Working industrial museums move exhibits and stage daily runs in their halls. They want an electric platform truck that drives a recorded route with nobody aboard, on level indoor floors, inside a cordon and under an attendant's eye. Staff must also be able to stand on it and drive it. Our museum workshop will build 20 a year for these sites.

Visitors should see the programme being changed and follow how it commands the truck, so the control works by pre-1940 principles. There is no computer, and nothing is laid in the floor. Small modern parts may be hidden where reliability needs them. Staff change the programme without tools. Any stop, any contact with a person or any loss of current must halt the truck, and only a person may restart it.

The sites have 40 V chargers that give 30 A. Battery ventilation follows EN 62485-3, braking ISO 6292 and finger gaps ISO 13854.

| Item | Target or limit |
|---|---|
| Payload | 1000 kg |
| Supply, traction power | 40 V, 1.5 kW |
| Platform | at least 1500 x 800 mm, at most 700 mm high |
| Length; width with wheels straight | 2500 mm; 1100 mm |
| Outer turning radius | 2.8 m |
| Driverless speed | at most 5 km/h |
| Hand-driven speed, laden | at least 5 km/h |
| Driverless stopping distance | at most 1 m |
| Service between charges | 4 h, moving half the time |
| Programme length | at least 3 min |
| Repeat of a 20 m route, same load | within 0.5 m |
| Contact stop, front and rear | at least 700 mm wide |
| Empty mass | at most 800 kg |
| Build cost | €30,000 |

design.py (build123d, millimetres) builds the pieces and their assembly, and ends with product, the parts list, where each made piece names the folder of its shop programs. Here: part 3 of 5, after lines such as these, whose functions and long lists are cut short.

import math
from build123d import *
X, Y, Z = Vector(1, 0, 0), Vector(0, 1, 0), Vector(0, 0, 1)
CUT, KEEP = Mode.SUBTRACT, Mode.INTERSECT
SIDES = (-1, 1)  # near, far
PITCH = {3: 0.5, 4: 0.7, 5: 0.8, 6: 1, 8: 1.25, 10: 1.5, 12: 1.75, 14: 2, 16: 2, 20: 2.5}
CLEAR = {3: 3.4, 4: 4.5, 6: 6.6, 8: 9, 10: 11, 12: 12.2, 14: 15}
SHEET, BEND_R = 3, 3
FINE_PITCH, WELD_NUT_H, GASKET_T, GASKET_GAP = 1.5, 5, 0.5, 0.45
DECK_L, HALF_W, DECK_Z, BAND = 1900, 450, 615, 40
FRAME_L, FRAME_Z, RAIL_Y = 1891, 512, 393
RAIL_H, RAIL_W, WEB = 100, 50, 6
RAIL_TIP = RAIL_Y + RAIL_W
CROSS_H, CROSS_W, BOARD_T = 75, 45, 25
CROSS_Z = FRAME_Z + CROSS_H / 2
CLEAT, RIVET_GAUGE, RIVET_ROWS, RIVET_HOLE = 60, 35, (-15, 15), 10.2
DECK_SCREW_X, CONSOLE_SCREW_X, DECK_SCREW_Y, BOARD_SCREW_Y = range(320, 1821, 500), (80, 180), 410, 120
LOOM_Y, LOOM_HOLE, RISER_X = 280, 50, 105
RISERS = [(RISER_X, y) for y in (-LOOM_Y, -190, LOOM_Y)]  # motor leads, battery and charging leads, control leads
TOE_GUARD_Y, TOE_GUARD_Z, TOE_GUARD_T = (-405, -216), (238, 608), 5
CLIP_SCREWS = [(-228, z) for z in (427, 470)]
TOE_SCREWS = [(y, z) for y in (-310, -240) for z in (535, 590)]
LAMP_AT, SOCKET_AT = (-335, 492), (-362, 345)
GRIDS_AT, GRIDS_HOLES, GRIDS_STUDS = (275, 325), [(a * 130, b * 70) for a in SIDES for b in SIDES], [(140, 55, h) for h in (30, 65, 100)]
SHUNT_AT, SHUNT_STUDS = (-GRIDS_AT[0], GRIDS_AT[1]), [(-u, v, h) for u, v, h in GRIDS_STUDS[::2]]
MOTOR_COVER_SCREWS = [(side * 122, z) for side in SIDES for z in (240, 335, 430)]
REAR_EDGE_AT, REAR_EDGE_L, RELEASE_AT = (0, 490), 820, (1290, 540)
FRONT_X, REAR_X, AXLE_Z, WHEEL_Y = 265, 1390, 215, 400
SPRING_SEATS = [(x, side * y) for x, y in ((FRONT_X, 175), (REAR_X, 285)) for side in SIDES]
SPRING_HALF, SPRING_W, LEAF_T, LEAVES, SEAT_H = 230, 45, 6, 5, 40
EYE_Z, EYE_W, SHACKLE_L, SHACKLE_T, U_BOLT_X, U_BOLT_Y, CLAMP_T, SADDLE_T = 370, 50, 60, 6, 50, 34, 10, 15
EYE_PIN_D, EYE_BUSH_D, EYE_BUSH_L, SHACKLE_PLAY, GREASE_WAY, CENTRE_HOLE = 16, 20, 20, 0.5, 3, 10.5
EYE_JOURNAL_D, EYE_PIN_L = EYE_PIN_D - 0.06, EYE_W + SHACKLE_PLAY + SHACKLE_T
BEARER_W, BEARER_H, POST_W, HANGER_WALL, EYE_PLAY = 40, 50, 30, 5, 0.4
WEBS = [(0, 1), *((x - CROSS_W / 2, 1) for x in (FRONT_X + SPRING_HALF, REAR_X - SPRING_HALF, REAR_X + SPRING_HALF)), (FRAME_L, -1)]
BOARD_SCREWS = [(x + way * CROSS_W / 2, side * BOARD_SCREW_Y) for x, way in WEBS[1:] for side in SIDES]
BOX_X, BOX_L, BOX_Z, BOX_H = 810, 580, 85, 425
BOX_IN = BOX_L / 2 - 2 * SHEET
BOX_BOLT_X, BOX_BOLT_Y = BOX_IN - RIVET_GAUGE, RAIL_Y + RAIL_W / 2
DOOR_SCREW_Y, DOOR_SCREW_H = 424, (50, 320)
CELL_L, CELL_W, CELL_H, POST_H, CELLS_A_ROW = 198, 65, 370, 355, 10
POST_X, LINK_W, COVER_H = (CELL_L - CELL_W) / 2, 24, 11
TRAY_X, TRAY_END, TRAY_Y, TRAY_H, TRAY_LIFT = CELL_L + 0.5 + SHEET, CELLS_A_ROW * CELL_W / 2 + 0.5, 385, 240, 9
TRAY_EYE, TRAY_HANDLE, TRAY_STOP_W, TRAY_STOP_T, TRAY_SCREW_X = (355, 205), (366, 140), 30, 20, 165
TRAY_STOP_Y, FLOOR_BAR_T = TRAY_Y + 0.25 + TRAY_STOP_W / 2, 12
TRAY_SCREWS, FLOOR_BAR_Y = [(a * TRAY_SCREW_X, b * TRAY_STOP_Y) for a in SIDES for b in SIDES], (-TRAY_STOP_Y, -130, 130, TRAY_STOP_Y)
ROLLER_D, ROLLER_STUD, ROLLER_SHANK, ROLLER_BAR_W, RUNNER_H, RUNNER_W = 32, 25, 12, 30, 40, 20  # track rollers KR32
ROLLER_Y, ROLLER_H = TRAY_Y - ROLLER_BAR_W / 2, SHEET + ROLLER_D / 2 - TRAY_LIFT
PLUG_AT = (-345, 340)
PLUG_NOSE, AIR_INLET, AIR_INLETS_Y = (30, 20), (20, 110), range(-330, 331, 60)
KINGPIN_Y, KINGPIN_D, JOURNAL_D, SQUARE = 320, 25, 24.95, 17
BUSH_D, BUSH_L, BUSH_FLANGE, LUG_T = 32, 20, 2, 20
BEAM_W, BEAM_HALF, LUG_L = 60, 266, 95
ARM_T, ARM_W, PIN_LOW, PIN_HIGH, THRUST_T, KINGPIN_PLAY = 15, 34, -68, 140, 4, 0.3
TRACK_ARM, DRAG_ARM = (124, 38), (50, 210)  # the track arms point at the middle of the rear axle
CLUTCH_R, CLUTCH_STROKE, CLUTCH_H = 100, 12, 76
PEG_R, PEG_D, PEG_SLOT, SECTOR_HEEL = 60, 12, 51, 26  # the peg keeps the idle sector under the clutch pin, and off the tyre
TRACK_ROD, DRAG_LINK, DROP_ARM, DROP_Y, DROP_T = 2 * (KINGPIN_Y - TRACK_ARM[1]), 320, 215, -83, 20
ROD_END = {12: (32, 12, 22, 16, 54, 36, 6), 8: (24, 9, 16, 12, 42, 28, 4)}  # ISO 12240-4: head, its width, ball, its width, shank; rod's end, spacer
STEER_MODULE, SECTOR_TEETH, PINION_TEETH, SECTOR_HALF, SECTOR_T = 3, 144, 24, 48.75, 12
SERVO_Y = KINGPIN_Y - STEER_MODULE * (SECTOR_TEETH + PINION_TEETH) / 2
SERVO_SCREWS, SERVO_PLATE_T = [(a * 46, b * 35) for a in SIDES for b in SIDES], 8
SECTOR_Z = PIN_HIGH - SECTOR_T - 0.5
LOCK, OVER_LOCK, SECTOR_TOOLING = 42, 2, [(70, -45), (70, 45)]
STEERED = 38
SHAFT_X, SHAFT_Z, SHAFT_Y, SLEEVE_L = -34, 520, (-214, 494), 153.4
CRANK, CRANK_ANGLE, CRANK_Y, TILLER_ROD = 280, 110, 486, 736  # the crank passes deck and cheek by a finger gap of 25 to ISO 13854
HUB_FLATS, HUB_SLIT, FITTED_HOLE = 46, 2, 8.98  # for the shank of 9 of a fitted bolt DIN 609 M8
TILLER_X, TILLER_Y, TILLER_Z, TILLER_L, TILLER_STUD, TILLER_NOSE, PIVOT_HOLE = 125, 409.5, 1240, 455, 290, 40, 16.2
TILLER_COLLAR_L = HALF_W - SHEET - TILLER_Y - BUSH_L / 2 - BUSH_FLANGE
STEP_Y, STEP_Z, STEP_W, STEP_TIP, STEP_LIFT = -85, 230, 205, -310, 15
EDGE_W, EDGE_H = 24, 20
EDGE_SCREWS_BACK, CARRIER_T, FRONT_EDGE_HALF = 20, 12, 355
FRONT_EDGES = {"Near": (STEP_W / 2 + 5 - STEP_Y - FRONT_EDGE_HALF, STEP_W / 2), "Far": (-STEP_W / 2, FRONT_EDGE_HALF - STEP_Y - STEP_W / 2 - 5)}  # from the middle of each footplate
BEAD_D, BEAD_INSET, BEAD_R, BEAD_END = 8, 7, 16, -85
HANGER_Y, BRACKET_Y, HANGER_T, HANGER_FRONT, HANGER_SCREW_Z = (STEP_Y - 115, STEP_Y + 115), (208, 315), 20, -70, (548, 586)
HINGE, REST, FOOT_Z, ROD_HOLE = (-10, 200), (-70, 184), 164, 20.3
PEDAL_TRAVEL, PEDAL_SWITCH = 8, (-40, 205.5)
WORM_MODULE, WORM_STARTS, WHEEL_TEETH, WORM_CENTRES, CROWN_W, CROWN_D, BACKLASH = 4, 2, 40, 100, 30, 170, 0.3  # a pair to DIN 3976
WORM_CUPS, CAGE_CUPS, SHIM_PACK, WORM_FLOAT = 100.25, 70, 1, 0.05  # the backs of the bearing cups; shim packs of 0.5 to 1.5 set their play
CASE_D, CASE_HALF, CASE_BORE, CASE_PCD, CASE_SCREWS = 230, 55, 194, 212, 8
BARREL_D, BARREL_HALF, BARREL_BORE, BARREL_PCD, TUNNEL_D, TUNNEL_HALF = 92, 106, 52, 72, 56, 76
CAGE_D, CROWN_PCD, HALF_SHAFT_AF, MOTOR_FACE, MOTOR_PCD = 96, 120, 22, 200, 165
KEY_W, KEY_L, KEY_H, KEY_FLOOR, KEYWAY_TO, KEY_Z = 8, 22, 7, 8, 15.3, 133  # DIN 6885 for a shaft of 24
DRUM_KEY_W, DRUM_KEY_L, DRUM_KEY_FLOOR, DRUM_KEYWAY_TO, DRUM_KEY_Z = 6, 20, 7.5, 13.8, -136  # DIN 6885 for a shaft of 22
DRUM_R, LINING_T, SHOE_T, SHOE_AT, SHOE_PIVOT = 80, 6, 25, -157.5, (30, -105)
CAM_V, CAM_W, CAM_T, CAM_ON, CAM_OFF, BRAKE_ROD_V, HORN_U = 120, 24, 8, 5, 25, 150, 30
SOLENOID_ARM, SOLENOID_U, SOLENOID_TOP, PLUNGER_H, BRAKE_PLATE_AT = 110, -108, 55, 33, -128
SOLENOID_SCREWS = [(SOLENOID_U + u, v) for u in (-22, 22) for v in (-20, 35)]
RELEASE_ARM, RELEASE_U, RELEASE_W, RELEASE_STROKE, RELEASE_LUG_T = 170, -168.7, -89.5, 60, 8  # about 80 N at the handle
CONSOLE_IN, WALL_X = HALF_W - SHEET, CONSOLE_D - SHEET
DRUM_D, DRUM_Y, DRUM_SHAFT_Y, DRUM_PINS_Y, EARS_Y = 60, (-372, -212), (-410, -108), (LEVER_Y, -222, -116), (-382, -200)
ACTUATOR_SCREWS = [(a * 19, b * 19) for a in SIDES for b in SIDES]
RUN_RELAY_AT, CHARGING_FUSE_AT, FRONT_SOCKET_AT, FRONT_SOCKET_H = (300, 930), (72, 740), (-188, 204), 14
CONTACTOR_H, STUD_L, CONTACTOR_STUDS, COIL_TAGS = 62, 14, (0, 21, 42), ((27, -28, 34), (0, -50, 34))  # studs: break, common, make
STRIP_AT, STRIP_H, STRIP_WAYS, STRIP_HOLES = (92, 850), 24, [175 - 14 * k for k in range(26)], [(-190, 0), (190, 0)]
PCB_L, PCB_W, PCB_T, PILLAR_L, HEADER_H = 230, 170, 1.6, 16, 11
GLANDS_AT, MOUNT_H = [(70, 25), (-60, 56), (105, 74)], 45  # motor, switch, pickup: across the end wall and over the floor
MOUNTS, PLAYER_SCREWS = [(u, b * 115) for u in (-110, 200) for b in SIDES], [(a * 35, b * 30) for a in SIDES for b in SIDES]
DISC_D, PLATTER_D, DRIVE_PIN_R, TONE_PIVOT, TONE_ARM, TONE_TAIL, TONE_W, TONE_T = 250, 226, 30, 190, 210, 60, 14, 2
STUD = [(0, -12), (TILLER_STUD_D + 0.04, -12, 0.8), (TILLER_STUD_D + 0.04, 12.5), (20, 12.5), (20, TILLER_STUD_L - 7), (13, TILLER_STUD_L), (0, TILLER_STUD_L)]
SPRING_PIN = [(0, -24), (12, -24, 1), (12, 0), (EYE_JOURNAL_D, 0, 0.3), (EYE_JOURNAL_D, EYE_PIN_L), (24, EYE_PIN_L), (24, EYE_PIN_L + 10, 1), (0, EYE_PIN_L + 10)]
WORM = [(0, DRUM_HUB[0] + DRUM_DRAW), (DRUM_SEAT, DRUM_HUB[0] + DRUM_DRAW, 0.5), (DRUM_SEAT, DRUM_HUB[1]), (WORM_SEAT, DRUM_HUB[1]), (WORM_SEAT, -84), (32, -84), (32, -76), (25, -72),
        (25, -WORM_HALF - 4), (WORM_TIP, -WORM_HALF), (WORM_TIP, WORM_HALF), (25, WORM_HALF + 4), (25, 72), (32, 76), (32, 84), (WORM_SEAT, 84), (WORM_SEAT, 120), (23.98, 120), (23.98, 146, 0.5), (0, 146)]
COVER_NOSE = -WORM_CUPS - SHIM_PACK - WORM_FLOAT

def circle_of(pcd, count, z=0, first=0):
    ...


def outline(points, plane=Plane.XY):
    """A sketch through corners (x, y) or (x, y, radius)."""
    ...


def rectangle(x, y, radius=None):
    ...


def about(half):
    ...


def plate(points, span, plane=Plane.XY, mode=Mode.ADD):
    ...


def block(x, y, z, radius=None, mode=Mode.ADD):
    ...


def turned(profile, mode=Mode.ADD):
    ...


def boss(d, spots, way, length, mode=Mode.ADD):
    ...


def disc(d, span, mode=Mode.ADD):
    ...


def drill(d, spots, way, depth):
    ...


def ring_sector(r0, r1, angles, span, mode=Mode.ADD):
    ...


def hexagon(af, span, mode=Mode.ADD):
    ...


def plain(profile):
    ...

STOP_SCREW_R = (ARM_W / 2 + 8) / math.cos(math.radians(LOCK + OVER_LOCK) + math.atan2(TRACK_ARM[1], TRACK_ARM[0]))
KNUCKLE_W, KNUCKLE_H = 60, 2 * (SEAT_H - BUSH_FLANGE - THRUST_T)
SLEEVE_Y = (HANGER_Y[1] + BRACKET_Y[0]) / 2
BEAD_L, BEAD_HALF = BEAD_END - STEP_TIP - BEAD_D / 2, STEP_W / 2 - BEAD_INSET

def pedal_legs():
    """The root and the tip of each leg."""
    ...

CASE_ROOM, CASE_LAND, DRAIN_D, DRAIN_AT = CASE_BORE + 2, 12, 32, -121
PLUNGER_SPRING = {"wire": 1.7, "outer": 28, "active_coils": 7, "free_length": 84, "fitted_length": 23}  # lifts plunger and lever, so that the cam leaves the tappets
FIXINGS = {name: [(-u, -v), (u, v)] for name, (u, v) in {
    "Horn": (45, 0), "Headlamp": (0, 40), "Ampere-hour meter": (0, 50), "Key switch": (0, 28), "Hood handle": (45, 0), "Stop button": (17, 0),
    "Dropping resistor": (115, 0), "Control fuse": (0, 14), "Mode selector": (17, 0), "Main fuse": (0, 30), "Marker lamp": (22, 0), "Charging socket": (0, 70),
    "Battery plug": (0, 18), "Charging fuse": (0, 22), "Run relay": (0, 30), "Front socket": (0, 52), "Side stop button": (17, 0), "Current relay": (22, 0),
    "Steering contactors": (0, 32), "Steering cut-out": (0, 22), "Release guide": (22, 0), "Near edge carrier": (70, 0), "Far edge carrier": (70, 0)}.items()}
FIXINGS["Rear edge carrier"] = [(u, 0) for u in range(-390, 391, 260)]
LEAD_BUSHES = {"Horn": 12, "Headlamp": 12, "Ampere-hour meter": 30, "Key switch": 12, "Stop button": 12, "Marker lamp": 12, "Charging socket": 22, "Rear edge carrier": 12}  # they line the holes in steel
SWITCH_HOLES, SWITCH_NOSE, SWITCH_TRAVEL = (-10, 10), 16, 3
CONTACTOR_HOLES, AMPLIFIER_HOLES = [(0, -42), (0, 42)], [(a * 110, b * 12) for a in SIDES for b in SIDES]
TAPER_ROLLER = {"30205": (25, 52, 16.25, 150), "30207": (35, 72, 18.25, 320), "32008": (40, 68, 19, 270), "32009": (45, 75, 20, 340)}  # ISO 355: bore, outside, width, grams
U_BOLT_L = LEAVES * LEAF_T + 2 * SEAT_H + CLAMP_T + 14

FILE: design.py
def steering_gearmotor():
    with BuildPart() as part:
        block(about(55), (-62, 48), (0, 72), 10)
        boss(70, [(55, -34, 38)], X, 140)
        boss(50, [(195, -34, 38)], X, 14)
        block((-115, -55), (-60, -5), (12, 66), 5)
        boss(10, [(-108 + 11.5 * k, -5, 45) for k in range(5)], Y, 8)
        disc(18.1, (10, 72), CUT)
        disc(62, (26, 50), CUT)
        drill(8, SERVO_SCREWS, Z, 16)
    return part.part


def steering_gearmotor_shaft():
    with BuildPart() as part:
        disc(17.98, (10.2, 113))
        disc(60, (26.2, 49.8))
        drill(6, [(-10, 0, SECTOR_Z - 3 + 27 - SEAT_H - SERVO_PLATE_T)], X, 20)
    return part.part

def clutch_solenoid():
    with BuildPart() as part:
        hexagon(24, (0, 8))
        turned([(0, -ARM_T), (16, -ARM_T), (16, 8), (40, 8, 1), (40, 62, 1), (30, 62), (30, CLUTCH_H, 2), (0, CLUTCH_H)])
        disc(10, (-ARM_T, 14), CUT)
        disc(20, (14, 42 + CLUTCH_STROKE), CUT)
    return part.part


def clutch_pin():
    return plain([(0, -26), (8.5, -26), (9.92, -22), (9.92, 14), (19.8, 14), (19.8, 42), (0, 42)])


def brake_solenoid():
    with BuildPart() as part:
        block(about(33), (-58, SOLENOID_TOP), (0, 2 * PLUNGER_H), 4)
        drill(24.2, [(0, SOLENOID_TOP, PLUNGER_H)], -Y, 75)
        drill(6, [(u - SOLENOID_U, v) for u, v in SOLENOID_SCREWS], Z, 13)
    return part.part


PLUNGER_PIN_V = CAM_V + SOLENOID_U * math.tan(math.radians((CAM_OFF - CAM_ON) / 2))


def brake_plunger():
    collar = SOLENOID_TOP + PLUNGER_SPRING["fitted_length"]
    with BuildPart() as part:
        boss(24, [(0, -20, PLUNGER_H)], Y, collar + 20)
        boss(32, [(0, collar, PLUNGER_H)], Y, 2)
        block(about(9), (collar, PLUNGER_PIN_V + 11), (26.5, 39.5))
        boss(12, [(0, PLUNGER_PIN_V, 9)], Z, 18)
    return part.part


def release_bore(top):
    """The way of the cable's rod and of its collar, which stops it at both ends."""
    disc(6.1, (-2, top), CUT)
    disc(8.2, (-6 - RELEASE_STROKE, -2), CUT)
    disc(3, (-12 - RELEASE_STROKE, -2), CUT)


def release_sleeve():
    with BuildPart() as part:
        disc(12, (-12 - RELEASE_STROKE, 18))
        hexagon(17, (RELEASE_LUG_T, RELEASE_LUG_T + 6))
        release_bore(18)
    return part.part


def release_rod():  # its long eye lets the solenoid and the springs work the lever freely
    with BuildPart() as part:
        with BuildSketch(Plane.XZ):
            with Locations((0, CAM_V)):
                SlotCenterToCenter(RELEASE_STROKE, 19, rotation=90)
                SlotCenterToCenter(RELEASE_STROKE, 11, rotation=90, mode=CUT)
        extrude(amount=2, both=True)
        disc(6, (-2, CAM_V - RELEASE_STROKE / 2 - 8))
        disc(8, (-6, -2))
    return part.part


def release_handle():
    with BuildPart() as part:
        disc(8, (-6 - RELEASE_STROKE, -2 - RELEASE_STROKE))
        disc(6, (-2 - RELEASE_STROKE, 37))
        boss(12, [(-40, 0, 37)], X, 80)
    return part.part


def brake_lining():
    with BuildPart() as part:
        ring_sector(DRUM_R, DRUM_R + LINING_T, (-35, 45), about(SHOE_T / 2))
    return part.part


def limit_switch():
    with BuildPart() as part:
        block(about(16), about(12), (0, 16), 2)
        boss(10, [(0, SWITCH_NOSE, 8)], -Y, 5)
        drill(4.1, [(0, SWITCH_NOSE, 8)], -Y, 12)
        drill(7, [(0, SWITCH_NOSE - 14, 8)], Y, 2 + SWITCH_TRAVEL)
        drill(CLEAR[4], [(u, 0) for u in SWITCH_HOLES], Z, 16)
    return part.part


def switch_plunger():
    return plain([(0, -14), (6.8, -14), (6.8, -12), (4, -12), (4, 0, 0.5), (0, 0)])


def tiller_grip():
    with BuildPart() as part:
        revolve(outline([(12.1, -95), (16, -95), (19, -35, 200), (16, 8, 6), (0, 8), (0, 0), (12.1, 0)], Plane.XZ), Axis.Z)
    return part.part


def lever_knob():
    with BuildPart() as part:
        with Locations((0, 0, 18)):
            Sphere(20)
        disc(40, (-5, 0), CUT)
        disc(6, (-11, 0))
    return part.part


FRONT_PLUG_NOSE = [(-20, -44), (20, -44), (20, 36), (12, 44), (-20, 44)]


def front_plug():
    with BuildPart() as part:
        plate(FRONT_PLUG_NOSE, (4, FRONT_SOCKET_H))
        block(about(26), about(50), (FRONT_SOCKET_H, FRONT_SOCKET_H + 20), 5)
    return part.part


def grid_resistor(pitch, studs):
    """Cast grids on two insulated rods between end frames, under a cover that keeps their heat from the deck."""
    with BuildPart() as part:
        for side in SIDES:
            block(sorted((side * 120, side * 140)), about(85), (0, 130))
        block(about(140), (83, 85), (0, 130))
        boss(14, [(-120, v, 70) for v in (-50, 30)], X, 240)
        with Locations(*[(u, -10, 70) for u in range(-105, 106, pitch)]):
            Box(4, 120, 90)
        boss(12, studs, X * math.copysign(1, studs[0][0]), 10)
        drill(6, GRIDS_HOLES, Z, 14)
    return part.part


def fitting(name):
    """A fitting of the truck, standing on z = 0."""
    with BuildPart() as part:
        if name == "Horn":
            turned([(0, 0), (130, 0), (130, 20, 4), (114, 20), (108, 14), (80, 14), (76, 42, 4), (46, 42), (30, 14), (0, 14)])
            block(about(12), (-78, -60), (0, 24), 4)
        elif name == "Headlamp":
            turned([(0, 0), (112, 0), (126, 16), (126, 28, 3), (96, 28), (96, 22), (0, 22)])
            for angle in (45, 270):  # hinge and catch of the bezel
                with Locations(Rot(0, 0, angle) * Pos(66, 0, 20)):
                    Box(14, 14, 12)
        elif name == "Marker lamp":
            turned([(0, 0), (70, 0), (78, 14), (78, 28, 2), (66, 28), (66, 22), (0, 22)])
        elif name == "Ampere-hour meter":
            plate([(-78, -92, 30), (78, -92, 30), (78, 90, 4), (-78, 90, 4)], (0, 30))
            block(about(42), (-66, 48), (24, 30), 14, CUT)
        elif name == "Key switch":
            block(about(23), about(43), (0, 12), 10)
            disc(22, (12, 16))
            block(about(1.5), about(11), (16, 34))
        elif name == "Hood handle":
            boss(12, FIXINGS[name], Z, 22)
            boss(16, [(-58, 0, 22)], X, 116)
        elif name == "Stop button":
            revolve(outline([(0, 0), (26, 0), (26, 18), (10, 18), (10, 26), (21, 26), (21, 42, 13), (0, 42)], Plane.XZ), Axis.Z)
        elif name == "Dropping resistor":
            boss(29, [(-108, 0, 23)], X, 216)
            block(about(108), about(16), (5, 6))  # heat shield
            block(about(16), about(14), (0, 5))
            for u, _ in FIXINGS[name]:
                block((u - 7, u + 7), about(16), (0, 39))
        elif name == "Control fuse":
            block(about(15), about(21), (0, 12), 8)
            turned([(0, 12), (28, 12), (28, 36, 5), (0, 36)])
        elif name == "Mode selector":
            turned([(0, 0), (52, 0), (52, 28, 5), (0, 28)])
            block(about(24), about(6), (28, 44), 4)
        elif name == "Main fuse":
            block(about(22), about(46), (0, 14), 5)
            boss(36, [(0, -42, 28)], Y, 84)
        elif name == "Charging socket":
            block(about(42), about(102), (0, 20), 6)
            block(about(34), (-90, 80), (20, 24), 6)
            boss(10, [(-30, 82, 23)], X, 60)
        elif name == "Battery plug":
            block(about(18), about(28), (0, 26), 4)
            block(*(about(size / 2) for size in PLUG_NOSE), (0, 18), 2, CUT)
        elif name == "Charging fuse":
            block(about(14), about(34), (0, 22), 4)
        elif name == "Run relay":
            block(about(20), about(38), (0, 14), 3)
            block(about(18), about(20), (14, 52), 2)
        elif name == "Front socket":
            block(about(26), about(60), (0, FRONT_SOCKET_H), 4)
            plate(FRONT_PLUG_NOSE, (4, FRONT_SOCKET_H), mode=CUT)
        elif name == "Current relay":
            block(about(30), about(36), (0, 14), 4)
            block(about(16), about(32), (14, 48), 3)
            boss(12, [(0, -50, 20)], Y, 100)
        elif name == "Steering contactors":
            block(about(32), about(40), (0, 14), 4)
            for u in (-16, 16):
                block((u - 15, u + 15), about(26), (14, 52), 3)
        elif name == "Steering cut-out":
            block(about(12), about(32), (0, 26), 3)
            disc(8, (26, 31))
        elif name == "Release guide":
            block(about(30), about(14), (0, 12), 6)
            disc(20, (-12 - RELEASE_STROKE, 0))
            release_bore(12)
        elif name in ("Near edge carrier", "Far edge carrier"):
            low, high = FRONT_EDGES[name.split()[0]]
            block((low + 8, high - 8), (-EDGE_SCREWS_BACK, 8), (0, CARRIER_T))
        elif name == "Rear edge carrier":
            block(about(REAR_EDGE_L / 2), about(EDGE_W / 2), (0, CARRIER_T))
        if name in LEAD_BUSHES:
            turned(rectangle((LEAD_BUSHES[name] - 4, LEAD_BUSHES[name] - 0.4), (-6, 0)))
        drill(4, FIXINGS[name], Z, 11)
    return part.part


def safety_edge(length):
    half = EDGE_W / 2
    with BuildPart() as part:
        plate([(-half, 0), (half, 0), (half, EDGE_H, half - 1), (-half, EDGE_H, half - 1)], about(length / 2), Plane.YZ)
    return part.part


def lens(d, height):
    with BuildPart() as part:
        with BuildSketch(Plane.XZ):
            with BuildLine():
                Polyline((0, height), (0, 0), (d / 2, 0), (d / 2, 6))
                TangentArc((0, height), (d / 2, 6), tangent=(1, 0))
            make_face()
        revolve(axis=Axis.Z)
    return part.part


def meter_dial():
    with BuildPart() as part:
        block(about(42), (-66, 48), (0, 2), 14)
        boss(44, [(0, -34, 2)], Z, 3)
        boss(18, [(u, 22, 2) for u in (-24, 0, 24)], Z, 3)
    return part.part


def contactor():
    with BuildPart() as part:
        block(about(30), about(52), (0, 12), 4)
        boss(46, [(0, -46, 34)], Y, 36)
        block(about(28), (-10, 52), (12, CONTACTOR_H), 4)
        boss(8, [(0, v, CONTACTOR_H) for v in CONTACTOR_STUDS], Z, STUD_L)
        for tag, way in zip(COIL_TAGS, (-X, Y)):
            boss(7, [tag], way, 6)
        drill(6, CONTACTOR_HOLES, Z, 10)
    return part.part


def terminal_strip():
    with BuildPart() as part:
        block(about(STRIP_HOLES[1][0] + 8), about(16), (0, STRIP_H - 6), 3)
        boss(9, [(u, 0, STRIP_H) for u in STRIP_WAYS], -Z, 6)
        drill(6, STRIP_HOLES, Z, 10)
    return part.part


def valve_amplifier():
    with BuildPart() as part:
        block(about(125), about(25), (0, 95), 3)
        for u in (-90, 90):
            block((u - 30, u + 30), (25, 90), (15, 75), 5)
        for u in (-36, 0, 36):
            boss(28, [(u, 25, 50)], Y, 70)
            with Locations((u, 95, 50)):
                Sphere(16)
        drill(6, AMPLIFIER_HOLES, Z, 10)
    return part.part


def board_pillar():
    with BuildPart() as part:
        hexagon(7, (0, PILLAR_L))
        disc(4, (0, PILLAR_L), CUT)
    return part.part


def drum_actuator():
    with BuildPart() as part:
        turned([(20.1, 0), (76, 0, 2), (76, 75, 4), (20.1, 75), (20.1, 65), (51, 65), (51, 14), (20.1, 14)])
        drill(4, ACTUATOR_SCREWS, Z, 11)
    return part.part


def drum_actuator_rotor():
    with BuildPart() as part:
        turned([(12, 1), (20, 1), (20, 14.2), (50, 14.2), (50, 64.8), (20, 64.8), (20, 91), (12, 91)])
        drill(4, [(0, -10, DRUM_PINS_Y[2] - EARS_Y[1])], Y, 20)
    return part.part


def player_motor():
    with BuildPart() as part:
        block(about(45), about(40), (-40, 0), 8)
        boss(38, [(45, 18, -20)], X, 70)
        boss(6, [(-45, 18, -20)], -X, 50)
        boss(32, [(-52, 18, -20)], -X, 3)
        boss(12, [(-70, 18 + u, v - 20) for u, v, _ in circle_of(16, 3)], -X, 10)
        disc(10.1, (-36, 0), CUT)
        disc(30, (-26, -14), CUT)
        drill(4, PLAYER_SCREWS, -Z, 11)
    return part.part


def player_spindle():  # its tip takes the 7.2 hole of a gramophone disc
    return plain([(0, -36), (9.98, -36), (9.98, -25.8), (28, -25.8), (28, -14.2), (9.98, -14.2), (9.98, 24), (7.1, 24), (7.1, 33, 1), (0, 33)])


def program_disc():
    with BuildPart() as part:
        turned(rectangle((7.2, DISC_D), (0, 2)))
        drill(4.2, [(DRIVE_PIN_R, 0)], Z, 2)
    return part.part


def rubber_mount():
    with BuildPart() as part:
        disc(30, (0, MOUNT_H))
        disc(6, (0, 10), CUT)
        disc(6, (MOUNT_H - 10, MOUNT_H), CUT)
    return part.part


def pickup():
    with BuildPart() as part:
        block((-24, 8), about(11), (-12, 0), 6)
        turned([(0, -17), (1.5, -14), (1.5, -12), (0, -12)])
        drill(3, [(-u, 0) for u in (2, 18)], -Z, 8)
    return part.part


# ---- Parts list and places ----

S235, S355, C45, ALLOY, FREE_CUTTING = "mild steel S235", "structural steel S355", "steel C45", "alloy steel 42CrMo4", "free-cutting steel 11SMnPb30"
IRON, DUCTILE, BRONZE, LAMINATE = "cast iron", "ductile iron", "phosphor bronze", "phenolic laminate"
LIGHT, MID, DARK, ZINC, STEEL, RUBBER, BAKELITE = "#a9abaa paint", "#5c5f60 paint", "#2c2e30 paint", "zinc steel", "steel", "black rubber", "black plastic"
LOCKED = "with locking coat DIN 267-27"
PIECES, PLACES, BODIES, JOINS = {}, {}, {"frame": []}, []


def at(origin, z=Z, x=None):
    return Plane(Vector(origin), x_dir=x, z_dir=z).location


def upright(x, y, z, angle=0):
    """A place whose x and y are the truck's x and z."""
    return Pos(x, y, z) * Rot(90, 0, 0) * Rot(0, 0, angle)


def on(frames, spots, z=Z):
    return [frame * at(spot, z, X if abs(z.X) < 0.5 else Y) for frame in (frames if isinstance(frames, list) else [frames]) for spot in spots]


def raised(frames, height):
    return on(frames, [(0, 0, height)])


def level(spots, z):
    return [(x, y, z) for x, y in spots]


def listed(name, entry, places, body):
    """body: one for all copies, or several that share the copies evenly."""
    PIECES[name], PLACES[name] = entry, places if isinstance(places, list) else [places]
    bodies = [body] if isinstance(body, str) else body
    for k in range(len(PLACES[name])):
        BODIES.setdefault(bodies[k * len(bodies) // len(PLACES[name])], []).append(f"{name}-{k + 1}")


def made(name, material, finish, places, body="frame", **more):
    listed(name, {"folder": name.lower().replace(" ", "_"), "material": material, "finish": finish, **more}, places, body)


def bought(name, what, places, body="frame", **more):
    listed(name, {"bought": what, **more}, places, body)


def unit(name, what, material, finish, grams, places, body="frame", **more):
    bought(name, what, places, body, material=material, finish=finish, grams=grams, **more)


def threads(d, spots, way, depth, male=False, pitch=None):
    return [{"male": male, "d": d, "pitch": pitch or PITCH[d], "from": list(Vector(spot)), "to": list(Vector(spot) + way * depth)} for spot in spots]


def join(name, others, kind):
    """Joins each copy to the nearest copy of the other pieces."""
    others = [(f"{other}-{k + 1}", place.position) for other in others.split(", ") for k, place in enumerate(PLACES[other])]
    for k, place in enumerate(PLACES[name]):
        JOINS.append([f"{name}-{k + 1}", min(others, key=lambda other: (other[1] - place.position).length)[0], kind])


def bearings(name, size, places, cone_body, shaft, cup_body, housing):
    """shaft, housing: what each ring is pressed to; None for the ring that slides to set the play."""
    what = "taper roller bearing {} {}x{}x{}".format(size, *TAPER_ROLLER[size])
    for part, share, body, seat in (("cone", 0.65, cone_body, shaft), ("cup", 0.35, cup_body, housing)):
        unit(f"{name} {part}", what, "bearing steel 100Cr6", STEEL, round(share * TAPER_ROLLER[size][3]), places, body)
        if seat:
            join(f"{name} {part}", seat, "press")


def fittings(screw, size, wall, frame, rows, body="frame"):
    """Fittings on a panel, and the screws that hold them from behind."""
    screws = []
    for name, what, material, finish, grams, spots in rows:
        unit(name, what, material, finish, grams, on(frame, spots), body, threads=threads(4, FIXINGS[name], Z, 11))
        screws += on(PLACES[name], level(FIXINGS[name], -wall), -Z)
    bought(screw, size, screws, body)


def weld_nuts(name, screws, grip, piece):
    """Nuts that give screws their thread behind thin metal."""
    unit(name, "weld nut DIN 929 M6", "steel", STEEL, 3, on(screws, [(0, 0, -grip)], -Z), threads=threads(6, [(0, 0, 0)], Z, WELD_NUT_H))
    join(name, piece, "weld")


def grooved(name, d, length, places, body, piece):
    unit(name, f"grooved pin ISO 8740 {d}x{length}", "steel", STEEL, round(0.0062 * d * d * length), places, body)
    join(name, piece, "press")


def solved(gap, low, high):
    """The angle between low and high at which a linkage closes."""
    for _ in range(40):
        middle = (low + high) / 2
        low, high = (middle, high) if gap(middle) * gap(low) > 0 else (low, middle)
    return low


# Frame
made("Near rail", S235, MID, at((0, -RAIL_Y, FRAME_Z + RAIL_H / 2), X, Z))
made("Far rail", S235, MID, at((0, RAIL_Y, FRAME_Z + RAIL_H / 2), X, -Z))
made("Front member", S235, MID, at((0, 0, FRAME_Z + RAIL_H / 2), Y, Z))
made("Cross member", S235, MID, [at((x, 0, CROSS_Z), Y * way, Z) for x, way in WEBS[1:]])
made("Cleat", S235, MID, [at((x + way * WEB, side * RAIL_Y, CROSS_Z), Z * (-way * side), X * way) for side in SIDES for x, way in WEBS])
bought("Rail rivet", "RIVET 10x12", [at((x + way * (WEB + RIVET_GAUGE), side * (RAIL_Y + WEB), CROSS_Z + row), Y * side) for side in SIDES for x, way in WEBS for row in RIVET_ROWS])
bought("Member rivet", "RIVET 10x12", [at((x, side * (RAIL_Y - RIVET_GAUGE), CROSS_Z + row), -X) for side in SIDES for x, _ in WEBS[:-1] for row in RIVET_ROWS])
made("Rear apron", S355, DARK, at((FRAME_L, 0, 0), X, Y))
bought("Apron rivet", "RIVET 10x15", [at((FRAME_L + SHEET, side * (RAIL_Y - RIVET_GAUGE), CROSS_Z + row), X) for side in SIDES for row in RIVET_ROWS])
made("Corner guard", S355, LIGHT, [upright(0, side * (RAIL_TIP + SHEET / 2), 0) for side in SIDES])
join("Corner guard", "Rear apron", "weld")  # fillet welds, as all welds here but those of the weld nuts
unit("Frame grommet", "grommet 44x50x6", "rubber EPDM", RUBBER, 8, on(PLACES["Cross member"][:3], [(0, 0, side * LOOM_Y) for side in SIDES], Y))
made("Deck board", "plywood", "plywood", Pos(0, 0, FRAME_Z + CROSS_H))
made("Deck sheet", S235, LIGHT, Pos(0, 0, DECK_Z))
bought("Deck screw", "ISO7380 M6x10", [Pos(x, side * DECK_SCREW_Y, DECK_Z) for x in DECK_SCREW_X for side in SIDES])
bought("Deck board screw", "ISO7380 M6x35", on(Pos(), level(BOARD_SCREWS, DECK_Z)))
unit("Deck grommet", "grommet 44x50x3", "rubber EPDM", RUBBER, 6, on(Pos(), level(RISERS, DECK_Z - SHEET)))
made("Toe guard", S235, DARK, at((-TOE_GUARD_T, 0, 0), X, Y))
bought("Toe guard screw", "ISO7380 M6x12", [at((-TOE_GUARD_T, *spot), -X) for spot in TOE_SCREWS])
unit("Cable clamp", "cable clamp for 5 mm, M6", "PA6", BAKELITE, 1, [at((0, *spot), X, -Y) for spot in CLIP_SCREWS])
bought("Cable clamp screw", "ISO7380 M6x20", on(PLACES["Cable clamp"], [(0, 0, -TOE_GUARD_T)], -Z))
bought("Cable clamp nut", "ISO10511 M6", raised(PLACES["Cable clamp"], 3))
fittings("Guard fitting screw", "ISO7045 M4x12", TOE_GUARD_T, at((-TOE_GUARD_T, 0, 0), -X, -Y), [
    ("Marker lamp", "marker lamp 40 V 5 W", "steel", DARK, 250, [(-LAMP_AT[0], LAMP_AT[1])]),
    ("Charging socket", "charging socket with flap, two poles, 60 V 40 A, with a break contact that the plug opens", "aluminium", LIGHT, 700, [(-SOCKET_AT[0], SOCKET_AT[1])])])
unit("Marker lens", "marker lamp 40 V 5 W", "glass", "white plastic", 60, raised(PLACES["Marker lamp"], 22))
unit("Starting resistor", "cast-grid starting resistor 2 x 0.2 ohm, 60 A continuous, 150 A for 30 s, with heat shield and thermal cut-out", IRON, DARK, 7000,
     at((FRAME_L, *GRIDS_AT), -X, -Y), threads=threads(6, GRIDS_HOLES, Z, 14))
unit("Shunt resistor", "cast-grid resistor 0.8 ohm, 40 A continuous, with heat shield and thermal cut-out", IRON, DARK, 6000,
     at((FRAME_L, *SHUNT_AT), -X, -Y), threads=threads(6, GRIDS_HOLES, Z, 14))
bought("Resistor screw", f"ISO7380 M6x12, {LOCKED}", on(PLACES["Starting resistor"] + PLACES["Shunt resistor"], level(GRIDS_HOLES, -SHEET), -Z))
APRON = at((FRAME_L + SHEET, 0, 0), X, Y)
made("Motor cover", S355, DARK, APRON)
bought("Motor cover screw", f"ISO7380 M6x12, {LOCKED}", on(APRON, level(MOTOR_COVER_SCREWS, SHEET)))
weld_nuts("Motor cover nut", PLACES["Motor cover screw"], 2 * SHEET, "Rear apron")
EDGE = "safety contact edge ISO 13856-2, {} long, on its carrier, with break contacts 60 V 1 A"
fittings("Rear edge screw", f"ISO7045 M4x12, {LOCKED}", SHEET, APRON, [("Rear edge carrier", EDGE.format(REAR_EDGE_L), "aluminium", DARK, 450, [REAR_EDGE_AT])])
unit("Rear safety edge", EDGE.format(REAR_EDGE_L), "rubber EPDM", RUBBER, 320, raised(PLACES["Rear edge carrier"], CARRIER_T))

# Springs
SEATS = [Pos(x, y, AXLE_Z + SEAT_H) for x, y in SPRING_SEATS]
made("Spring hanger", S235, MID, [at((x - SPRING_HALF - CROSS_W / 2, y, EYE_Z), Z, -Y) for x, y in SPRING_SEATS])
made("Shackle post", S235, MID, [Pos(x + SPRING_HALF, y, EYE_Z + SHACKLE_L) for x, y in SPRING_SEATS])
join("Spring hanger", "Front member, Cross member", "weld")
join("Shackle post", "Cross member", "weld")
made("Spring bearer", S235, MID, [at((x, y, FRAME_Z - BEARER_H / 2), X, Z) for x, y in SPRING_SEATS])
join("Spring bearer", "Spring hanger", "weld")
join("Spring bearer", "Shackle post", "weld")
unit("Leaf spring", "semi-elliptic leaf spring 460, 5 leaves 45x6, eyes with bronze bushes 16, 750 kg", "spring steel", DARK, 3800, SEATS)
made("Shackle", S355, DARK, [upright(x + SPRING_HALF, y + side * EYE_PIN_L / 2, EYE_Z + SHACKLE_L * (side > 0), 180 * (side > 0)) for side in SIDES for x, y in SPRING_SEATS])
made("Spring pin", C45, "blackened steel", [at((x - SPRING_HALF, y - EYE_W / 2, EYE_Z), Y, Z) for x, y in SPRING_SEATS]
     + [at((x + SPRING_HALF, y - side * (EYE_W + SHACKLE_PLAY) / 2, EYE_Z + SHACKLE_L * (side > 0)), Y * side, Z) for side in SIDES for x, y in SPRING_SEATS])
bought("Eye nut", "ISO10511 M12", on(PLACES["Spring pin"][:4], [(0, 0, -HANGER_WALL)], -Z) + on(PLACES["Spring pin"][4:], [(0, 0, -SHACKLE_T)], -Z))
NIPPLE, NIPPLE_THREAD = "grease nipple DIN 71412 A, taper thread M6", threads(6, [(0, 0, 0)], -Z, 5, male=True)
unit("Spring pin nipple", NIPPLE, "steel", ZINC, 3, raised(PLACES["Spring pin"], SPRING_PIN[-1][1]), threads=NIPPLE_THREAD)
unit("Shackle bush", "bronze bush ISO 4379 16x20x20", BRONZE, "bronze", 20, [post * at((0, side * EYE_W / 2, 0), Y * -side) for post in PLACES["Shackle post"] for side in SIDES])
join("Shackle bush", "Shackle post", "press")
unit("U-bolt", "square U-bolt M10 58x134", "steel", ZINC, 200, on(SEATS, [(side * U_BOLT_X, 0, LEAVES * LEAF_T) for side in SIDES]),
     threads=threads(10, [(0, side * U_BOLT_Y, -U_BOLT_L) for side in SIDES], Z, 35, male=True))
made("Clamp plate", S355, DARK, raised(SEATS[:2], -2 * SEAT_H - CLAMP_T))
made("Spring saddle", S355, DARK, raised(SEATS[2:], -2 * SEAT_H) + raised(SEATS[2:], -SADDLE_T))
bought("U-bolt nut", "ISO10511 M10", on(PLACES["Clamp plate"] + PLACES["Spring saddle"][:2], [(a * U_BOLT_X, b * U_BOLT_Y, 0) for a in SIDES for b in SIDES], -Z))

# Battery
BOX, TRAY = Pos(BOX_X, 0, BOX_Z), Pos(BOX_X, 0, BOX_Z + SHEET + TRAY_LIFT)
CELL_Y = [(k - (CELLS_A_ROW - 1) / 2) * CELL_W for k in range(CELLS_A_ROW)]
made("Battery box", S235, DARK, BOX)
made("Box hanger", S235, DARK, [at((BOX_X + end * BOX_IN, side * BOX_BOLT_Y, FRAME_Z), Y * -end, X * -end) for end in SIDES for side in SIDES])
made("Floor bar", S355, DARK, [BOX * at((0, y, -FLOOR_BAR_T / 2), X, Y) for y in FLOOR_BAR_Y])
made("Door pad", S235, DARK, [BOX * at((end * (BOX_IN - WEB / 2), side * DOOR_SCREW_Y, h), Z, Y) for end in SIDES for side in SIDES for h in DOOR_SCREW_H])
made("Tray runner", S235, DARK, [BOX * at((end * (TRAY_X + 1 + RUNNER_W), 0, SHEET + RUNNER_H / 2), Y * -end, Z) for end in SIDES])
for name in ("Box hanger", "Floor bar", "Door pad", "Tray runner"):
    join(name, "Battery box", "weld")
bought("Box bolt", "ISO4017 M10x30", on(PLACES["Box hanger"], [(RIVET_GAUGE, WEB, 0)], Y))
bought("Box nut", "ISO10511 M10", on(PLACES["Box hanger"], [(RIVET_GAUGE, -WEB, 0)], -Y))
made("Battery door", S235, LIGHT, [at((BOX_X, side * HALF_W, BOX_Z), Z, X * side) for side in SIDES])
bought("Door screw", "ISO7380 M6x12", [BOX * at((end * (BOX_L / 2 + 0.2), side * DOOR_SCREW_Y, h), X * end) for end in SIDES for side in SIDES for h in DOOR_SCREW_H])
made("Cell tray", S235, DARK, TRAY)
made("Tray end", S235, DARK, [TRAY * upright(0, side * (TRAY_END + SHEET / 2), 0) for side in SIDES])
made("Tray handle", S235, DARK, on(TRAY, [(0, side * TRAY_HANDLE[0], TRAY_HANDLE[1]) for side in SIDES], X))
made("Roller bar", S235, DARK, on(TRAY, [(0, side * ROLLER_Y, ROLLER_H) for side in SIDES], X))
for name in ("Tray end", "Tray handle", "Roller bar"):
    join(name, "Cell tray", "weld")
unit("Tray roller", f"stud track roller KR32, sealed, hexagon socket, {LOCKED}", "steel", STEEL, 100, [TRAY * at((end * TRAY_X, side * ROLLER_Y, ROLLER_H), X * end) for end in SIDES for side in SIDES],
     threads=threads(12, [(0, 0, -ROLLER_STUD)], Z, ROLLER_STUD - ROLLER_SHANK, male=True, pitch=FINE_PITCH))
join("Tray roller", "Tray runner", "rests")
made("Tray stop", S235, DARK, [BOX * at((0, side * TRAY_STOP_Y, SHEET + TRAY_STOP_T / 2), X, Y) for side in SIDES])
bought("Tray screw", "ISO4017 M8x35", on(BOX, level(TRAY_SCREWS, SHEET + TRAY_STOP_T)))
unit("Battery cell", "lead-acid traction cell 2 V 180 Ah", "PP", BAKELITE, 11800, on(TRAY, [(row * CELL_L / 2, y, SHEET) for row in SIDES for y in CELL_Y]),
     threads=threads(8, [(side * POST_X, 0, POST_H) for side in SIDES], -Z, 17))
join("Battery cell", "Cell tray", "rests")
made("Cell link", "copper", "tin", [TRAY * at((row * (CELL_L / 2 + (-1) ** k * POST_X), y + CELL_W / 2, SHEET + POST_H), Z, Y) for row in SIDES for k, y in enumerate(CELL_Y[:-1])]
     + [TRAY * Pos(0, CELL_Y[-1], SHEET + POST_H)])
PLUS_POST, MINUS_POST = on(TRAY, [(row * CELL_W / 2, CELL_Y[0], SHEET + POST_H) for row in SIDES])
unit("Battery fuse", "sealed cable limiter fuse 200 A 80 V, lug for M8 and barrel for 25 mm2", "copper", "red plastic", 70, PLUS_POST)
unit("Battery lug", "tinned cable lug 25 mm2 for M8, with insulated barrel", "copper", "blue plastic", 20, MINUS_POST)
bought("Post screw", "ISO4017 M8x16, stainless A4", on(PLACES["Battery cell"], [(side * POST_X, 0, POST_H + SHEET) for side in SIDES]))
unit("Link cover", "snap-on insulating cover for a cell link of 65", "rubber EPDM", RUBBER, 12, PLACES["Cell link"])
unit("Post cover", "push-on insulating cap for a battery terminal M8", "rubber EPDM", RUBBER, 7, [PLUS_POST, MINUS_POST])
join("Link cover", "Cell link", "snap")
join("Post cover", "Post screw", "press")
BOX_FRONT, BATTERY_PLUG = BOX_X - BOX_IN - SHEET, "keyed battery plug and bulkhead socket, two poles, 160 A"
fittings("Plug screw", "ISO7045 M4x12", SHEET, at((BOX_FRONT, 0, BOX_Z), -X, -Y), [("Battery plug", BATTERY_PLUG, "bakelite", "white plastic", 90, [(-PLUG_AT[0], PLUG_AT[1])])])
unit("Battery lead plug", BATTERY_PLUG, "bakelite", BAKELITE, 110, PLACES["Battery plug"])


# Steering linkage
def kingpin_at(side, angle):
    return Pos(FRONT_X, side * KINGPIN_Y, AXLE_Z) * Rot(0, 0, angle)


def ball_on(face, m=12):
    return (face * Pos(0, 0, ROD_END[m][6] + ROD_END[m][3] / 2)).position


def track_face(side, angle):
    return kingpin_at(side, angle) * at((TRACK_ARM[0], -side * TRACK_ARM[1], PIN_LOW - ARM_T), -Z)


def drag_face(angle):
    return kingpin_at(-1, angle) * at((*DRAG_ARM, PIN_HIGH), -Z)


def drop_face(angle):
    return upright(SHAFT_X, DROP_Y, SHAFT_Z, angle) * Pos(DROP_ARM, 0, DROP_T / 2)


def crank_face(angle):
    return upright(SHAFT_X, CRANK_Y, SHAFT_Z, angle + CRANK_ANGLE) * at((CRANK, 0, -ARM_T / 2), -Z)


def stud_face(angle):
    return upright(TILLER_X, TILLER_Y, TILLER_Z, angle) * at((TILLER_STUD, 0, ROD_END[8][6] - STUD[-1][1]), -Z)


def steering(near):
    """The angles of the far kingpin, the steering shaft and the tiller for that of the near kingpin."""
    far = solved(lambda a: (ball_on(track_face(1, a)) - ball_on(track_face(-1, near))).length - TRACK_ROD, -55, 55)
    shaft = solved(lambda a: (ball_on(drop_face(a)) - ball_on(drag_face(near))).length - DRAG_LINK, -150, -30)
    tiller = solved(lambda a: (ball_on(stud_face(a), 8) - ball_on(crank_face(shaft), 8)).length - TILLER_ROD, 120, 240)
    return far, shaft, tiller


def link(a, b, axis_a, axis_b):
    """The places of a rod and of its two ends, between two balls."""
    way = (b - a).normalized()
    return at(a, way), [at(ball, axis - way * axis.dot(way), way * sign) for ball, axis, sign in ((a, axis_a, 1), (b, axis_b, -1))]


FAR_ANGLE, SHAFT_ANGLE, TILLER_ANGLE = steering(STEERED)
STEER_RANGE = [-LOCK - FAR_ANGLE, steering(LOCK)[0] - FAR_ANGLE]
KNUCKLES, FRONT_WHEELS, REAR_WHEELS = ([f"{side} {name}" for side in ("near", "far")] for name in ("knuckle", "front wheel", "rear wheel"))
PINS = NEAR_PIN, FAR_PIN = [kingpin_at(-1, STEERED), kingpin_at(1, FAR_ANGLE)]
FRONT_HUBS = [pin * at((0, side * (WHEEL_Y - KINGPIN_Y), 0), Y * side, X) for side, pin in zip(SIDES, PINS)]
SHAFT, TILLER = upright(SHAFT_X, 0, SHAFT_Z, SHAFT_ANGLE), upright(TILLER_X, TILLER_Y, TILLER_Z, TILLER_ANGLE)

made("Axle beam", S355, DARK, at((FRONT_X, 0, AXLE_Z), Y, Z))
made("Kingpin lug", S355, DARK, [at((FRONT_X, side * KINGPIN_Y, AXLE_Z + up * SEAT_H), Z * up, Y * -side) for up in SIDES for side in SIDES])
made("Beam end plate", S235, DARK, [at((FRONT_X, side * BEAM_HALF, AXLE_Z), Y * side, Z) for side in SIDES])
join("Kingpin lug", "Axle beam", "weld")
join("Beam end plate", "Axle beam", "weld")
made("Seat block", S355, DARK, on(SEATS[:2], [(side * 0.75 * BEAM_W, 0, -SEAT_H) for side in SIDES]))
join("Seat block", "Axle beam", "weld")
made("Bush", BRONZE, "bronze", on(PLACES["Kingpin lug"], [(0, 0, 0)], -Z), folder="kingpin_bush")
join("Bush", "Kingpin lug", "press")
unit("Kingpin nipple", NIPPLE, "steel", ZINC, 3, on(PLACES["Kingpin lug"], [(0, 25, LUG_T / 2)], Y), threads=NIPPLE_THREAD)
bought("Lock stop nut", "ISO4035 M10", on(PLACES["Kingpin lug"][:2], [(STOP_SCREW_R, 0, LUG_T)]))
bought("Lock stop screw", f"ISO4762 M10x20, {LOCKED}", raised(PLACES["Lock stop nut"], 5))
made("Knuckle", ALLOY, "blackened steel", FRONT_HUBS, KNUCKLES)
made("Kingpin", ALLOY, "blackened steel", PINS, KNUCKLES)
unit("Kingpin thrust bearing", "needle thrust bearing AXK 2542 with two washers AS 2542, 25x42x4", "bearing steel 100Cr6", STEEL, 21, raised(PINS, KNUCKLE_H / 2), KNUCKLES)
unit("Kingpin shim", "shim washers DIN 988 25x36, chosen for 0.3 of end play", "steel", STEEL, 15, on(PINS, [(0, 0, -KNUCKLE_H / 2)], -Z), KNUCKLES)

grooved("Cotter pin", 10, 60, on(PINS, [(-KNUCKLE_W / 2, 0, 0)], X), KNUCKLES, "Knuckle")
made("Track arm", S355, DARK, [pin * at((0, 0, PIN_LOW - ARM_T / 2), Z * -side, X) for side, pin in zip(SIDES, PINS)], KNUCKLES)
made("Drag arm", S355, DARK, raised(NEAR_PIN, PIN_HIGH + ARM_T / 2), KNUCKLES[0])
made("Clutch arm", S355, DARK, raised(FAR_PIN, PIN_HIGH + ARM_T / 2), KNUCKLES[1])
grooved("Clutch peg", PEG_D, 26, on(FAR_PIN, [(0, -PEG_R, PIN_HIGH + ARM_T - 26)]), KNUCKLES[1], "Clutch arm")
bought("Kingpin washer", "ISO7089 M16", [pin * at((0, 0, z), way) for pin in PINS for z, way in ((PIN_LOW - ARM_T, -Z), (PIN_HIGH + ARM_T, Z))], KNUCKLES)
bought("Kingpin nut", "ISO10511 M16", raised(PLACES["Kingpin washer"], 3), KNUCKLES)
# Sector and knuckle move as one while the clutch pin is in; on "hand" its spring lifts it, the sector idles and the tiller steers
made("Steering sector", C45, "blackened steel", FAR_PIN * at((0, 0, SECTOR_Z), Z, -Y), KNUCKLES[1])
made("Sector sleeve", BRONZE, "bronze", PLACES["Steering sector"], KNUCKLES[1])
join("Sector sleeve", "Steering sector", "press")
CLUTCH = "locking solenoid M16x1.5, 40 V 15 W 30 N, hardened bolt 10, stroke 12, lifted by its spring, with quench diode and changeover contact"
unit("Clutch solenoid", CLUTCH, "steel", MID, 480, FAR_PIN * Pos(0, -CLUTCH_R, PIN_HIGH + ARM_T), KNUCKLES[1], threads=threads(16, [(0, 0, 0)], -Z, ARM_T, male=True, pitch=FINE_PITCH))
unit("Clutch pin", CLUTCH, "steel", STEEL, 90, PLACES["Clutch solenoid"], "clutch")

SERVO = Pos(FRONT_X, SERVO_Y, AXLE_Z + SEAT_H + SERVO_PLATE_T)
SERVO_SHAFT = SERVO * Rot(0, 0, 90 + 180 / PINION_TEETH - FAR_ANGLE * SECTOR_TEETH / PINION_TEETH)
# The worm wheel slips on the output shaft when a road wheel is blocked; potentiometer and cams follow that shaft, and keep their timing
GEARMOTOR = "DC split-field worm gear motor 40 V 150 W 1500 rpm 75:1 40 N m, suppressed, with torque limiter set to 60 N m, ten-turn potentiometer and five geared cam switches"
made("Servo plate", S355, DARK, raised(SERVO, -SERVO_PLATE_T))
join("Servo plate", "Axle beam", "weld")
unit("Steering gearmotor", GEARMOTOR, "aluminium", MID, 4600, SERVO, threads=threads(8, SERVO_SCREWS, Z, 16))
unit("Steering gearmotor shaft", GEARMOTOR, "steel", STEEL, 700, SERVO_SHAFT, "steering pinion")
bought("Gearmotor screw", f"ISO4017 M8x20, {LOCKED}", on(PLACES["Servo plate"], SERVO_SCREWS, -Z))
made("Steering pinion", ALLOY, "blackened steel", raised(SERVO_SHAFT, SECTOR_Z - 3 - SEAT_H - SERVO_PLATE_T), "steering pinion")
grooved("Pinion pin", 6, 35, on(PLACES["Steering pinion"], [(-17.5, 0, 27)], X), "steering pinion", "Steering pinion")

made("Footplate hanger", S355, LIGHT, [upright(0, y, 0) for y in HANGER_Y])
made("Shaft bracket", S355, MID, [upright(0, y, 0) for y in BRACKET_Y])
bought("Hanger screw", "ISO4017 M10x25", [at((WEB, y, z), X) for y in HANGER_Y + BRACKET_Y for z in HANGER_SCREW_Z])
made("Shaft bush", BRONZE, "bronze", [at((SHAFT_X, y + side * HANGER_T / 2, SHAFT_Z), Y * side) for y, side in zip(HANGER_Y + BRACKET_Y, SIDES * 2)])
join("Shaft bush", "Footplate hanger, Shaft bracket", "press")
made("Steering shaft", C45, ZINC, SHAFT, "steering shaft")
made("Shaft sleeve", FREE_CUTTING, ZINC, raised(SHAFT, -SLEEVE_Y - SLEEVE_L / 2), "steering shaft")
made("Drop arm", S355, DARK, raised(SHAFT, -DROP_Y), "steering shaft")
made("Tiller crank", S355, DARK, SHAFT * Pos(0, 0, -CRANK_Y) * Rot(0, 0, CRANK_ANGLE), "steering shaft")
grooved("Shaft pin", 8, 50, on(SHAFT, [(0, 25, -SLEEVE_Y)], -Y), "steering shaft", "Steering shaft")
unit("Hub bolt", "fitted bolt DIN 609 M8x60, class 10.9", "steel", "blackened steel", 33, on(PLACES["Drop arm"] + PLACES["Tiller crank"], [(0, HUB_FLATS / 2, 0)], Y), "steering shaft",
     threads=threads(8, [(0, 0, -60)], Z, 15, male=True))
join("Hub bolt", "Steering shaft", "press")
bought("Hub nut", "ISO10511 M8", on(PLACES["Hub bolt"], [(0, 0, -HUB_FLATS)], -Z), "steering shaft")
made("Tiller collar", FREE_CUTTING, ZINC, upright(TILLER_X, CONSOLE_IN, TILLER_Z))
made("Tiller pivot", C45, ZINC, raised(PLACES["Tiller collar"], TILLER_COLLAR_L))
bought("Tiller nut", "ISO10511 M16", on(PLACES["Tiller collar"], [(0, 0, -2 * WEB)], -Z))
made("Tiller boss", S355, LIGHT, TILLER, "tiller")
made("Tiller bush", BRONZE, "bronze", on(TILLER, [(0, 0, -BUSH_L / 2)], -Z), "tiller", folder="bush")
made("Tiller", S355, LIGHT, TILLER * at((0, 0, 0), X, Z), "tiller")
made("Tiller stud", S355, LIGHT, on(TILLER, [(TILLER_STUD, 0, 0)], -Z), "tiller")
unit("Tiller grip", "rubber handle grip 25x100", "rubber EPDM", "grey rubber", 60, on(TILLER, [(TILLER_L, 0, 0)], X), "tiller")
JOINS += [["Tiller-1", "Tiller boss-1", "weld"], ["Tiller bush-1", "Tiller boss-1", "press"], ["Tiller stud-1", "Tiller-1", "press"], ["Tiller grip-1", "Tiller-1", "press"]]
join("Tiller stud", "Tiller", "weld")

LINK_FACES = [track_face(-1, STEERED), track_face(1, FAR_ANGLE), drag_face(STEERED), drop_face(SHAFT_ANGLE)]
ROD_FACES, LINK_BODIES, ROD_BODIES = [crank_face(SHAFT_ANGLE), stud_face(TILLER_ANGLE)], [*KNUCKLES, KNUCKLES[0], "steering shaft"], ["steering shaft", "tiller"]
BALLS = [ball_on(face) for face in LINK_FACES] + [ball_on(face, 8) for face in ROD_FACES]
TRACK, DRAG, PUSH = link(*BALLS[:2], Z, Z), link(*BALLS[2:4], Z, Y), link(*BALLS[4:], Y, Y)
made("Track rod", C45, DARK, TRACK[0], "track rod")
made("Drag link", C45, DARK, DRAG[0], "drag link")
made("Tiller rod", C45, DARK, PUSH[0], "tiller rod")
made("Link spacer", FREE_CUTTING, ZINC, LINK_FACES, LINK_BODIES)
made("Crank spacer", FREE_CUTTING, ZINC, ROD_FACES[0], "steering shaft")


def rod_ends(name, m, screw, grams, ends, rods, faces, arms):
    head, _, _, width, shank, start, spacer = ROD_END[m]
    what = f"rod end bearing ISO 12240-4 M{m}"
    unit(f"{name} end", what, "steel", ZINC, 3 * grams, ends, rods, threads=threads(m, [(shank, 0, 0)], -X, shank - head / 2 - 3, male=True))
    unit(f"{name} end ball", what, "steel", STEEL, grams, raised(faces, spacer + width / 2), arms)
    bought(f"{name} lock nut", f"ISO4035 M{m}", on(ends, [(start, 0, 0)], -X), rods)
    bought(f"{name} end screw", f"{screw}, {LOCKED}", raised(faces, spacer + width), arms)


rod_ends("Link", 12, "ISO4762 M12x35", 25, TRACK[1] + DRAG[1], ["track rod", "drag link"], LINK_FACES, LINK_BODIES)
rod_ends("Rod", 8, "ISO4762 M8x30", 10, PUSH[1], "tiller rod", ROD_FACES, ROD_BODIES)

# Footplates
SWITCH, PLATES = "plunger limit switch, changeover, 60 V 5 A", ["brake pedal", "footplate"]
made("Brake pedal", S355, LIGHT, Pos(HINGE[0], STEP_Y - STEP_W / 2 - 5, HINGE[1]), "brake pedal")
made("Footplate", S355, LIGHT, Pos(HINGE[0], STEP_Y + STEP_W / 2 + 5, HINGE[1]), "footplate")
made("Footplate bead", S235, LIGHT, on(PLACES["Brake pedal"] + PLACES["Footplate"], [(BEAD_END - BEAD_L - HINGE[0], 0, STEP_Z + BEAD_D / 2 - HINGE[1])]), PLATES)
join("Footplate bead", "Brake pedal, Footplate", "weld")
TIPS = [place * at((STEP_TIP + EDGE_SCREWS_BACK - HINGE[0], 0, STEP_Z - SHEET - HINGE[1]), -Z, Y) for place in PLACES["Brake pedal"] + PLACES["Footplate"]]
for (side, span), tip, body in zip(FRONT_EDGES.items(), TIPS, PLATES):
    width = round(span[1] - span[0])
    fittings(f"{side} edge screw", f"ISO7045 M4x12, {LOCKED}", SHEET, tip, [(f"{side} edge carrier", EDGE.format(width), "aluminium", DARK, round(0.58 * width), [(0, 0)])], body)
    unit(f"{side} safety edge", EDGE.format(width), "rubber EPDM", RUBBER, round(0.37 * width), on(tip, [(sum(span) / 2, -EDGE_SCREWS_BACK, EDGE_W / 2 - SHEET)], -Y), body)
PEDAL_SPRING = upright(HINGE[0], HANGER_Y[0] + 65, HINGE[1])
PEDAL_SPRING_TIPS = [(PEDAL_SPRING * Pos(tip)).position for _, tip in pedal_legs()]
made("Pedal spring", "spring steel", "blackened steel", PEDAL_SPRING)
made("Footplate rod", ALLOY, ZINC, [upright(x, STEP_Y, z) for x, z in (REST, HINGE)])
bought("Hinge set screw", f"ISO4026 M8x10, {LOCKED}", [at((x, y, z - 20), -Z) for x, z in (REST, HINGE) for y in HANGER_Y])
unit("Pedal switch", SWITCH, "bakelite", BAKELITE, 30, upright(PEDAL_SWITCH[0], HANGER_Y[0] - HANGER_T / 2, PEDAL_SWITCH[1]))
unit("Pedal switch plunger", SWITCH, "steel", STEEL, 2, on(PLACES["Pedal switch"], [(0, SWITCH_NOSE + SWITCH_TRAVEL, 8)], Y), "pedal switch")
bought("Pedal switch screw", "ISO7045 M4x25", on(PLACES["Pedal switch"], [(u, 0, 16) for u in SWITCH_HOLES]))

# Rear axle
AXLE, WORM_LINE = upright(REAR_X, 0, AXLE_Z), at((REAR_X, 0, AXLE_Z + WORM_CENTRES), X, Y)
WORM_SHAFT = WORM_LINE * Rot(0, 0, 90)
HALVES = [at((REAR_X, 0, AXLE_Z), Y * side, Z) for side in SIDES]
REAR_HUBS = raised(HALVES, WHEEL_Y)
DIFFERENTIAL, MOTOR = "bevel planetary differential gearbox 1000 N m", "DC series traction motor 40 V 1.5 kW 1450 rpm, suppressed, with winding thermostat, flange FT165"
made("Worm housing", IRON, DARK, AXLE)
PLUG_THREAD, SQUEEZE = threads(12, [(0, 0, 0)], -Z, 12, male=True, pitch=FINE_PITCH), (GASKET_T - GASKET_GAP) / 2
unit("Breather plug", "filler plug with breather, taper thread M12x1.5", "steel", ZINC, 15, AXLE * at((0, WORM_CENTRES + BARREL_D / 2, 0), Y), threads=PLUG_THREAD)
unit("Drain plug", "screw plug DIN 909, taper thread M12x1.5", "steel", ZINC, 15, AXLE * at((0, DRAIN_AT, 0), -Y), threads=PLUG_THREAD)
made("Trumpet gasket", "card", "card", raised(HALVES, CASE_HALF - SQUEEZE))
made("Cover gasket", "card", "card", [WORM_LINE * at((0, 0, end * (BARREL_HALF - SQUEEZE)), Z * end, X) for end in SIDES])
made("Axle trumpet", DUCTILE, DARK, HALVES)
bought("Trumpet screw", f"ISO4017 M8x30, {LOCKED}", on(HALVES, circle_of(CASE_PCD, CASE_SCREWS, 69, 22.5)))
made("Axle tube", ALLOY, "blackened steel", REAR_HUBS)
JOINS += [[f"Axle tube-{k}", f"Axle trumpet-{k}", "press"] for k in (1, 2)]
made("Worm", ALLOY, STEEL, WORM_SHAFT, "worm")
bearings("Worm bearing", "30205", [WORM_LINE * at((0, 0, end * WORM_CUPS), Z * -end) for end in SIDES], "worm", "Worm", "frame", None)
unit("Worm shim", "housing shim washers 45x52, chosen for 0.05 to 0.1 of end float", "steel", STEEL, 4, raised(WORM_LINE, COVER_NOSE))
unit("Worm key", "parallel key DIN 6885 A 8x7x22", "steel", STEEL, 9, WORM_SHAFT * at((KEY_FLOOR, 0, KEY_Z), X, Z), "worm")
unit("Drum key", "parallel key DIN 6885 A 6x6x20", "steel", STEEL, 5, WORM_SHAFT * at((DRUM_KEY_FLOOR, 0, DRUM_KEY_Z), X, Z), "worm")
made("Worm cover", C45, DARK, WORM_LINE)
made("Motor lantern", IRON, DARK, WORM_LINE)
unit("Worm seal", "shaft seal 25x40x7 NBR", "rubber NBR", RUBBER, 10, on(WORM_LINE, [(0, 0, -118), (0, 0, 112)]))
JOINS += [["Worm seal-1", "Worm cover-1", "press"], ["Worm seal-2", "Motor lantern-1", "press"]]
bought("Lantern screw", f"ISO4762 M8x30, {LOCKED}", on(WORM_LINE, circle_of(BARREL_PCD, 4, 120, 45)))
COUPLING = "flexible curved-tooth gear coupling size 24, 20 N m, 40 N m peak, bores 24 with keyways, for 0.4 of offset"
unit("Motor coupling", COUPLING, "PA6", "white plastic", 40, raised(WORM_SHAFT, WORM[-1][1] + 2), "worm")
unit("Coupling hub", COUPLING, "steel", STEEL, 140, [PLACES["Motor coupling"][0] * at((0, 0, 0), Z * end, X) for end in SIDES], "worm", threads=threads(5, [(0, 18, 24)], -Y, 6))
bought("Coupling set screw", f"ISO4026 M5x6, {LOCKED}", on(PLACES["Coupling hub"][1], [(0, 18, 24)], Y), "worm")
unit("Traction motor", MOTOR, "steel", DARK, 26000, raised(WORM_LINE, MOTOR_FACE), threads=threads(10, circle_of(MOTOR_PCD, 4, first=45), Z, 20))
unit("Traction armature", MOTOR, "steel", "copper", 11000, raised(WORM_SHAFT, MOTOR_FACE), "worm")
bought("Motor screw", f"ISO4017 M10x30, {LOCKED}", on(WORM_LINE, circle_of(MOTOR_PCD, 4, 186, 45), -Z))
unit("Worm wheel", "throated worm wheel rim DIN 3976, module 4, 40 teeth, for a two-start worm of 40 at centres 100, CuSn12Ni, bore 96", BRONZE, "bronze", 3400, AXLE, "differential")
unit("Differential cage", DIFFERENTIAL, "steel", STEEL, 3800, AXLE, "differential", threads=threads(8, circle_of(CROWN_PCD, 6, 15), Z, 12))
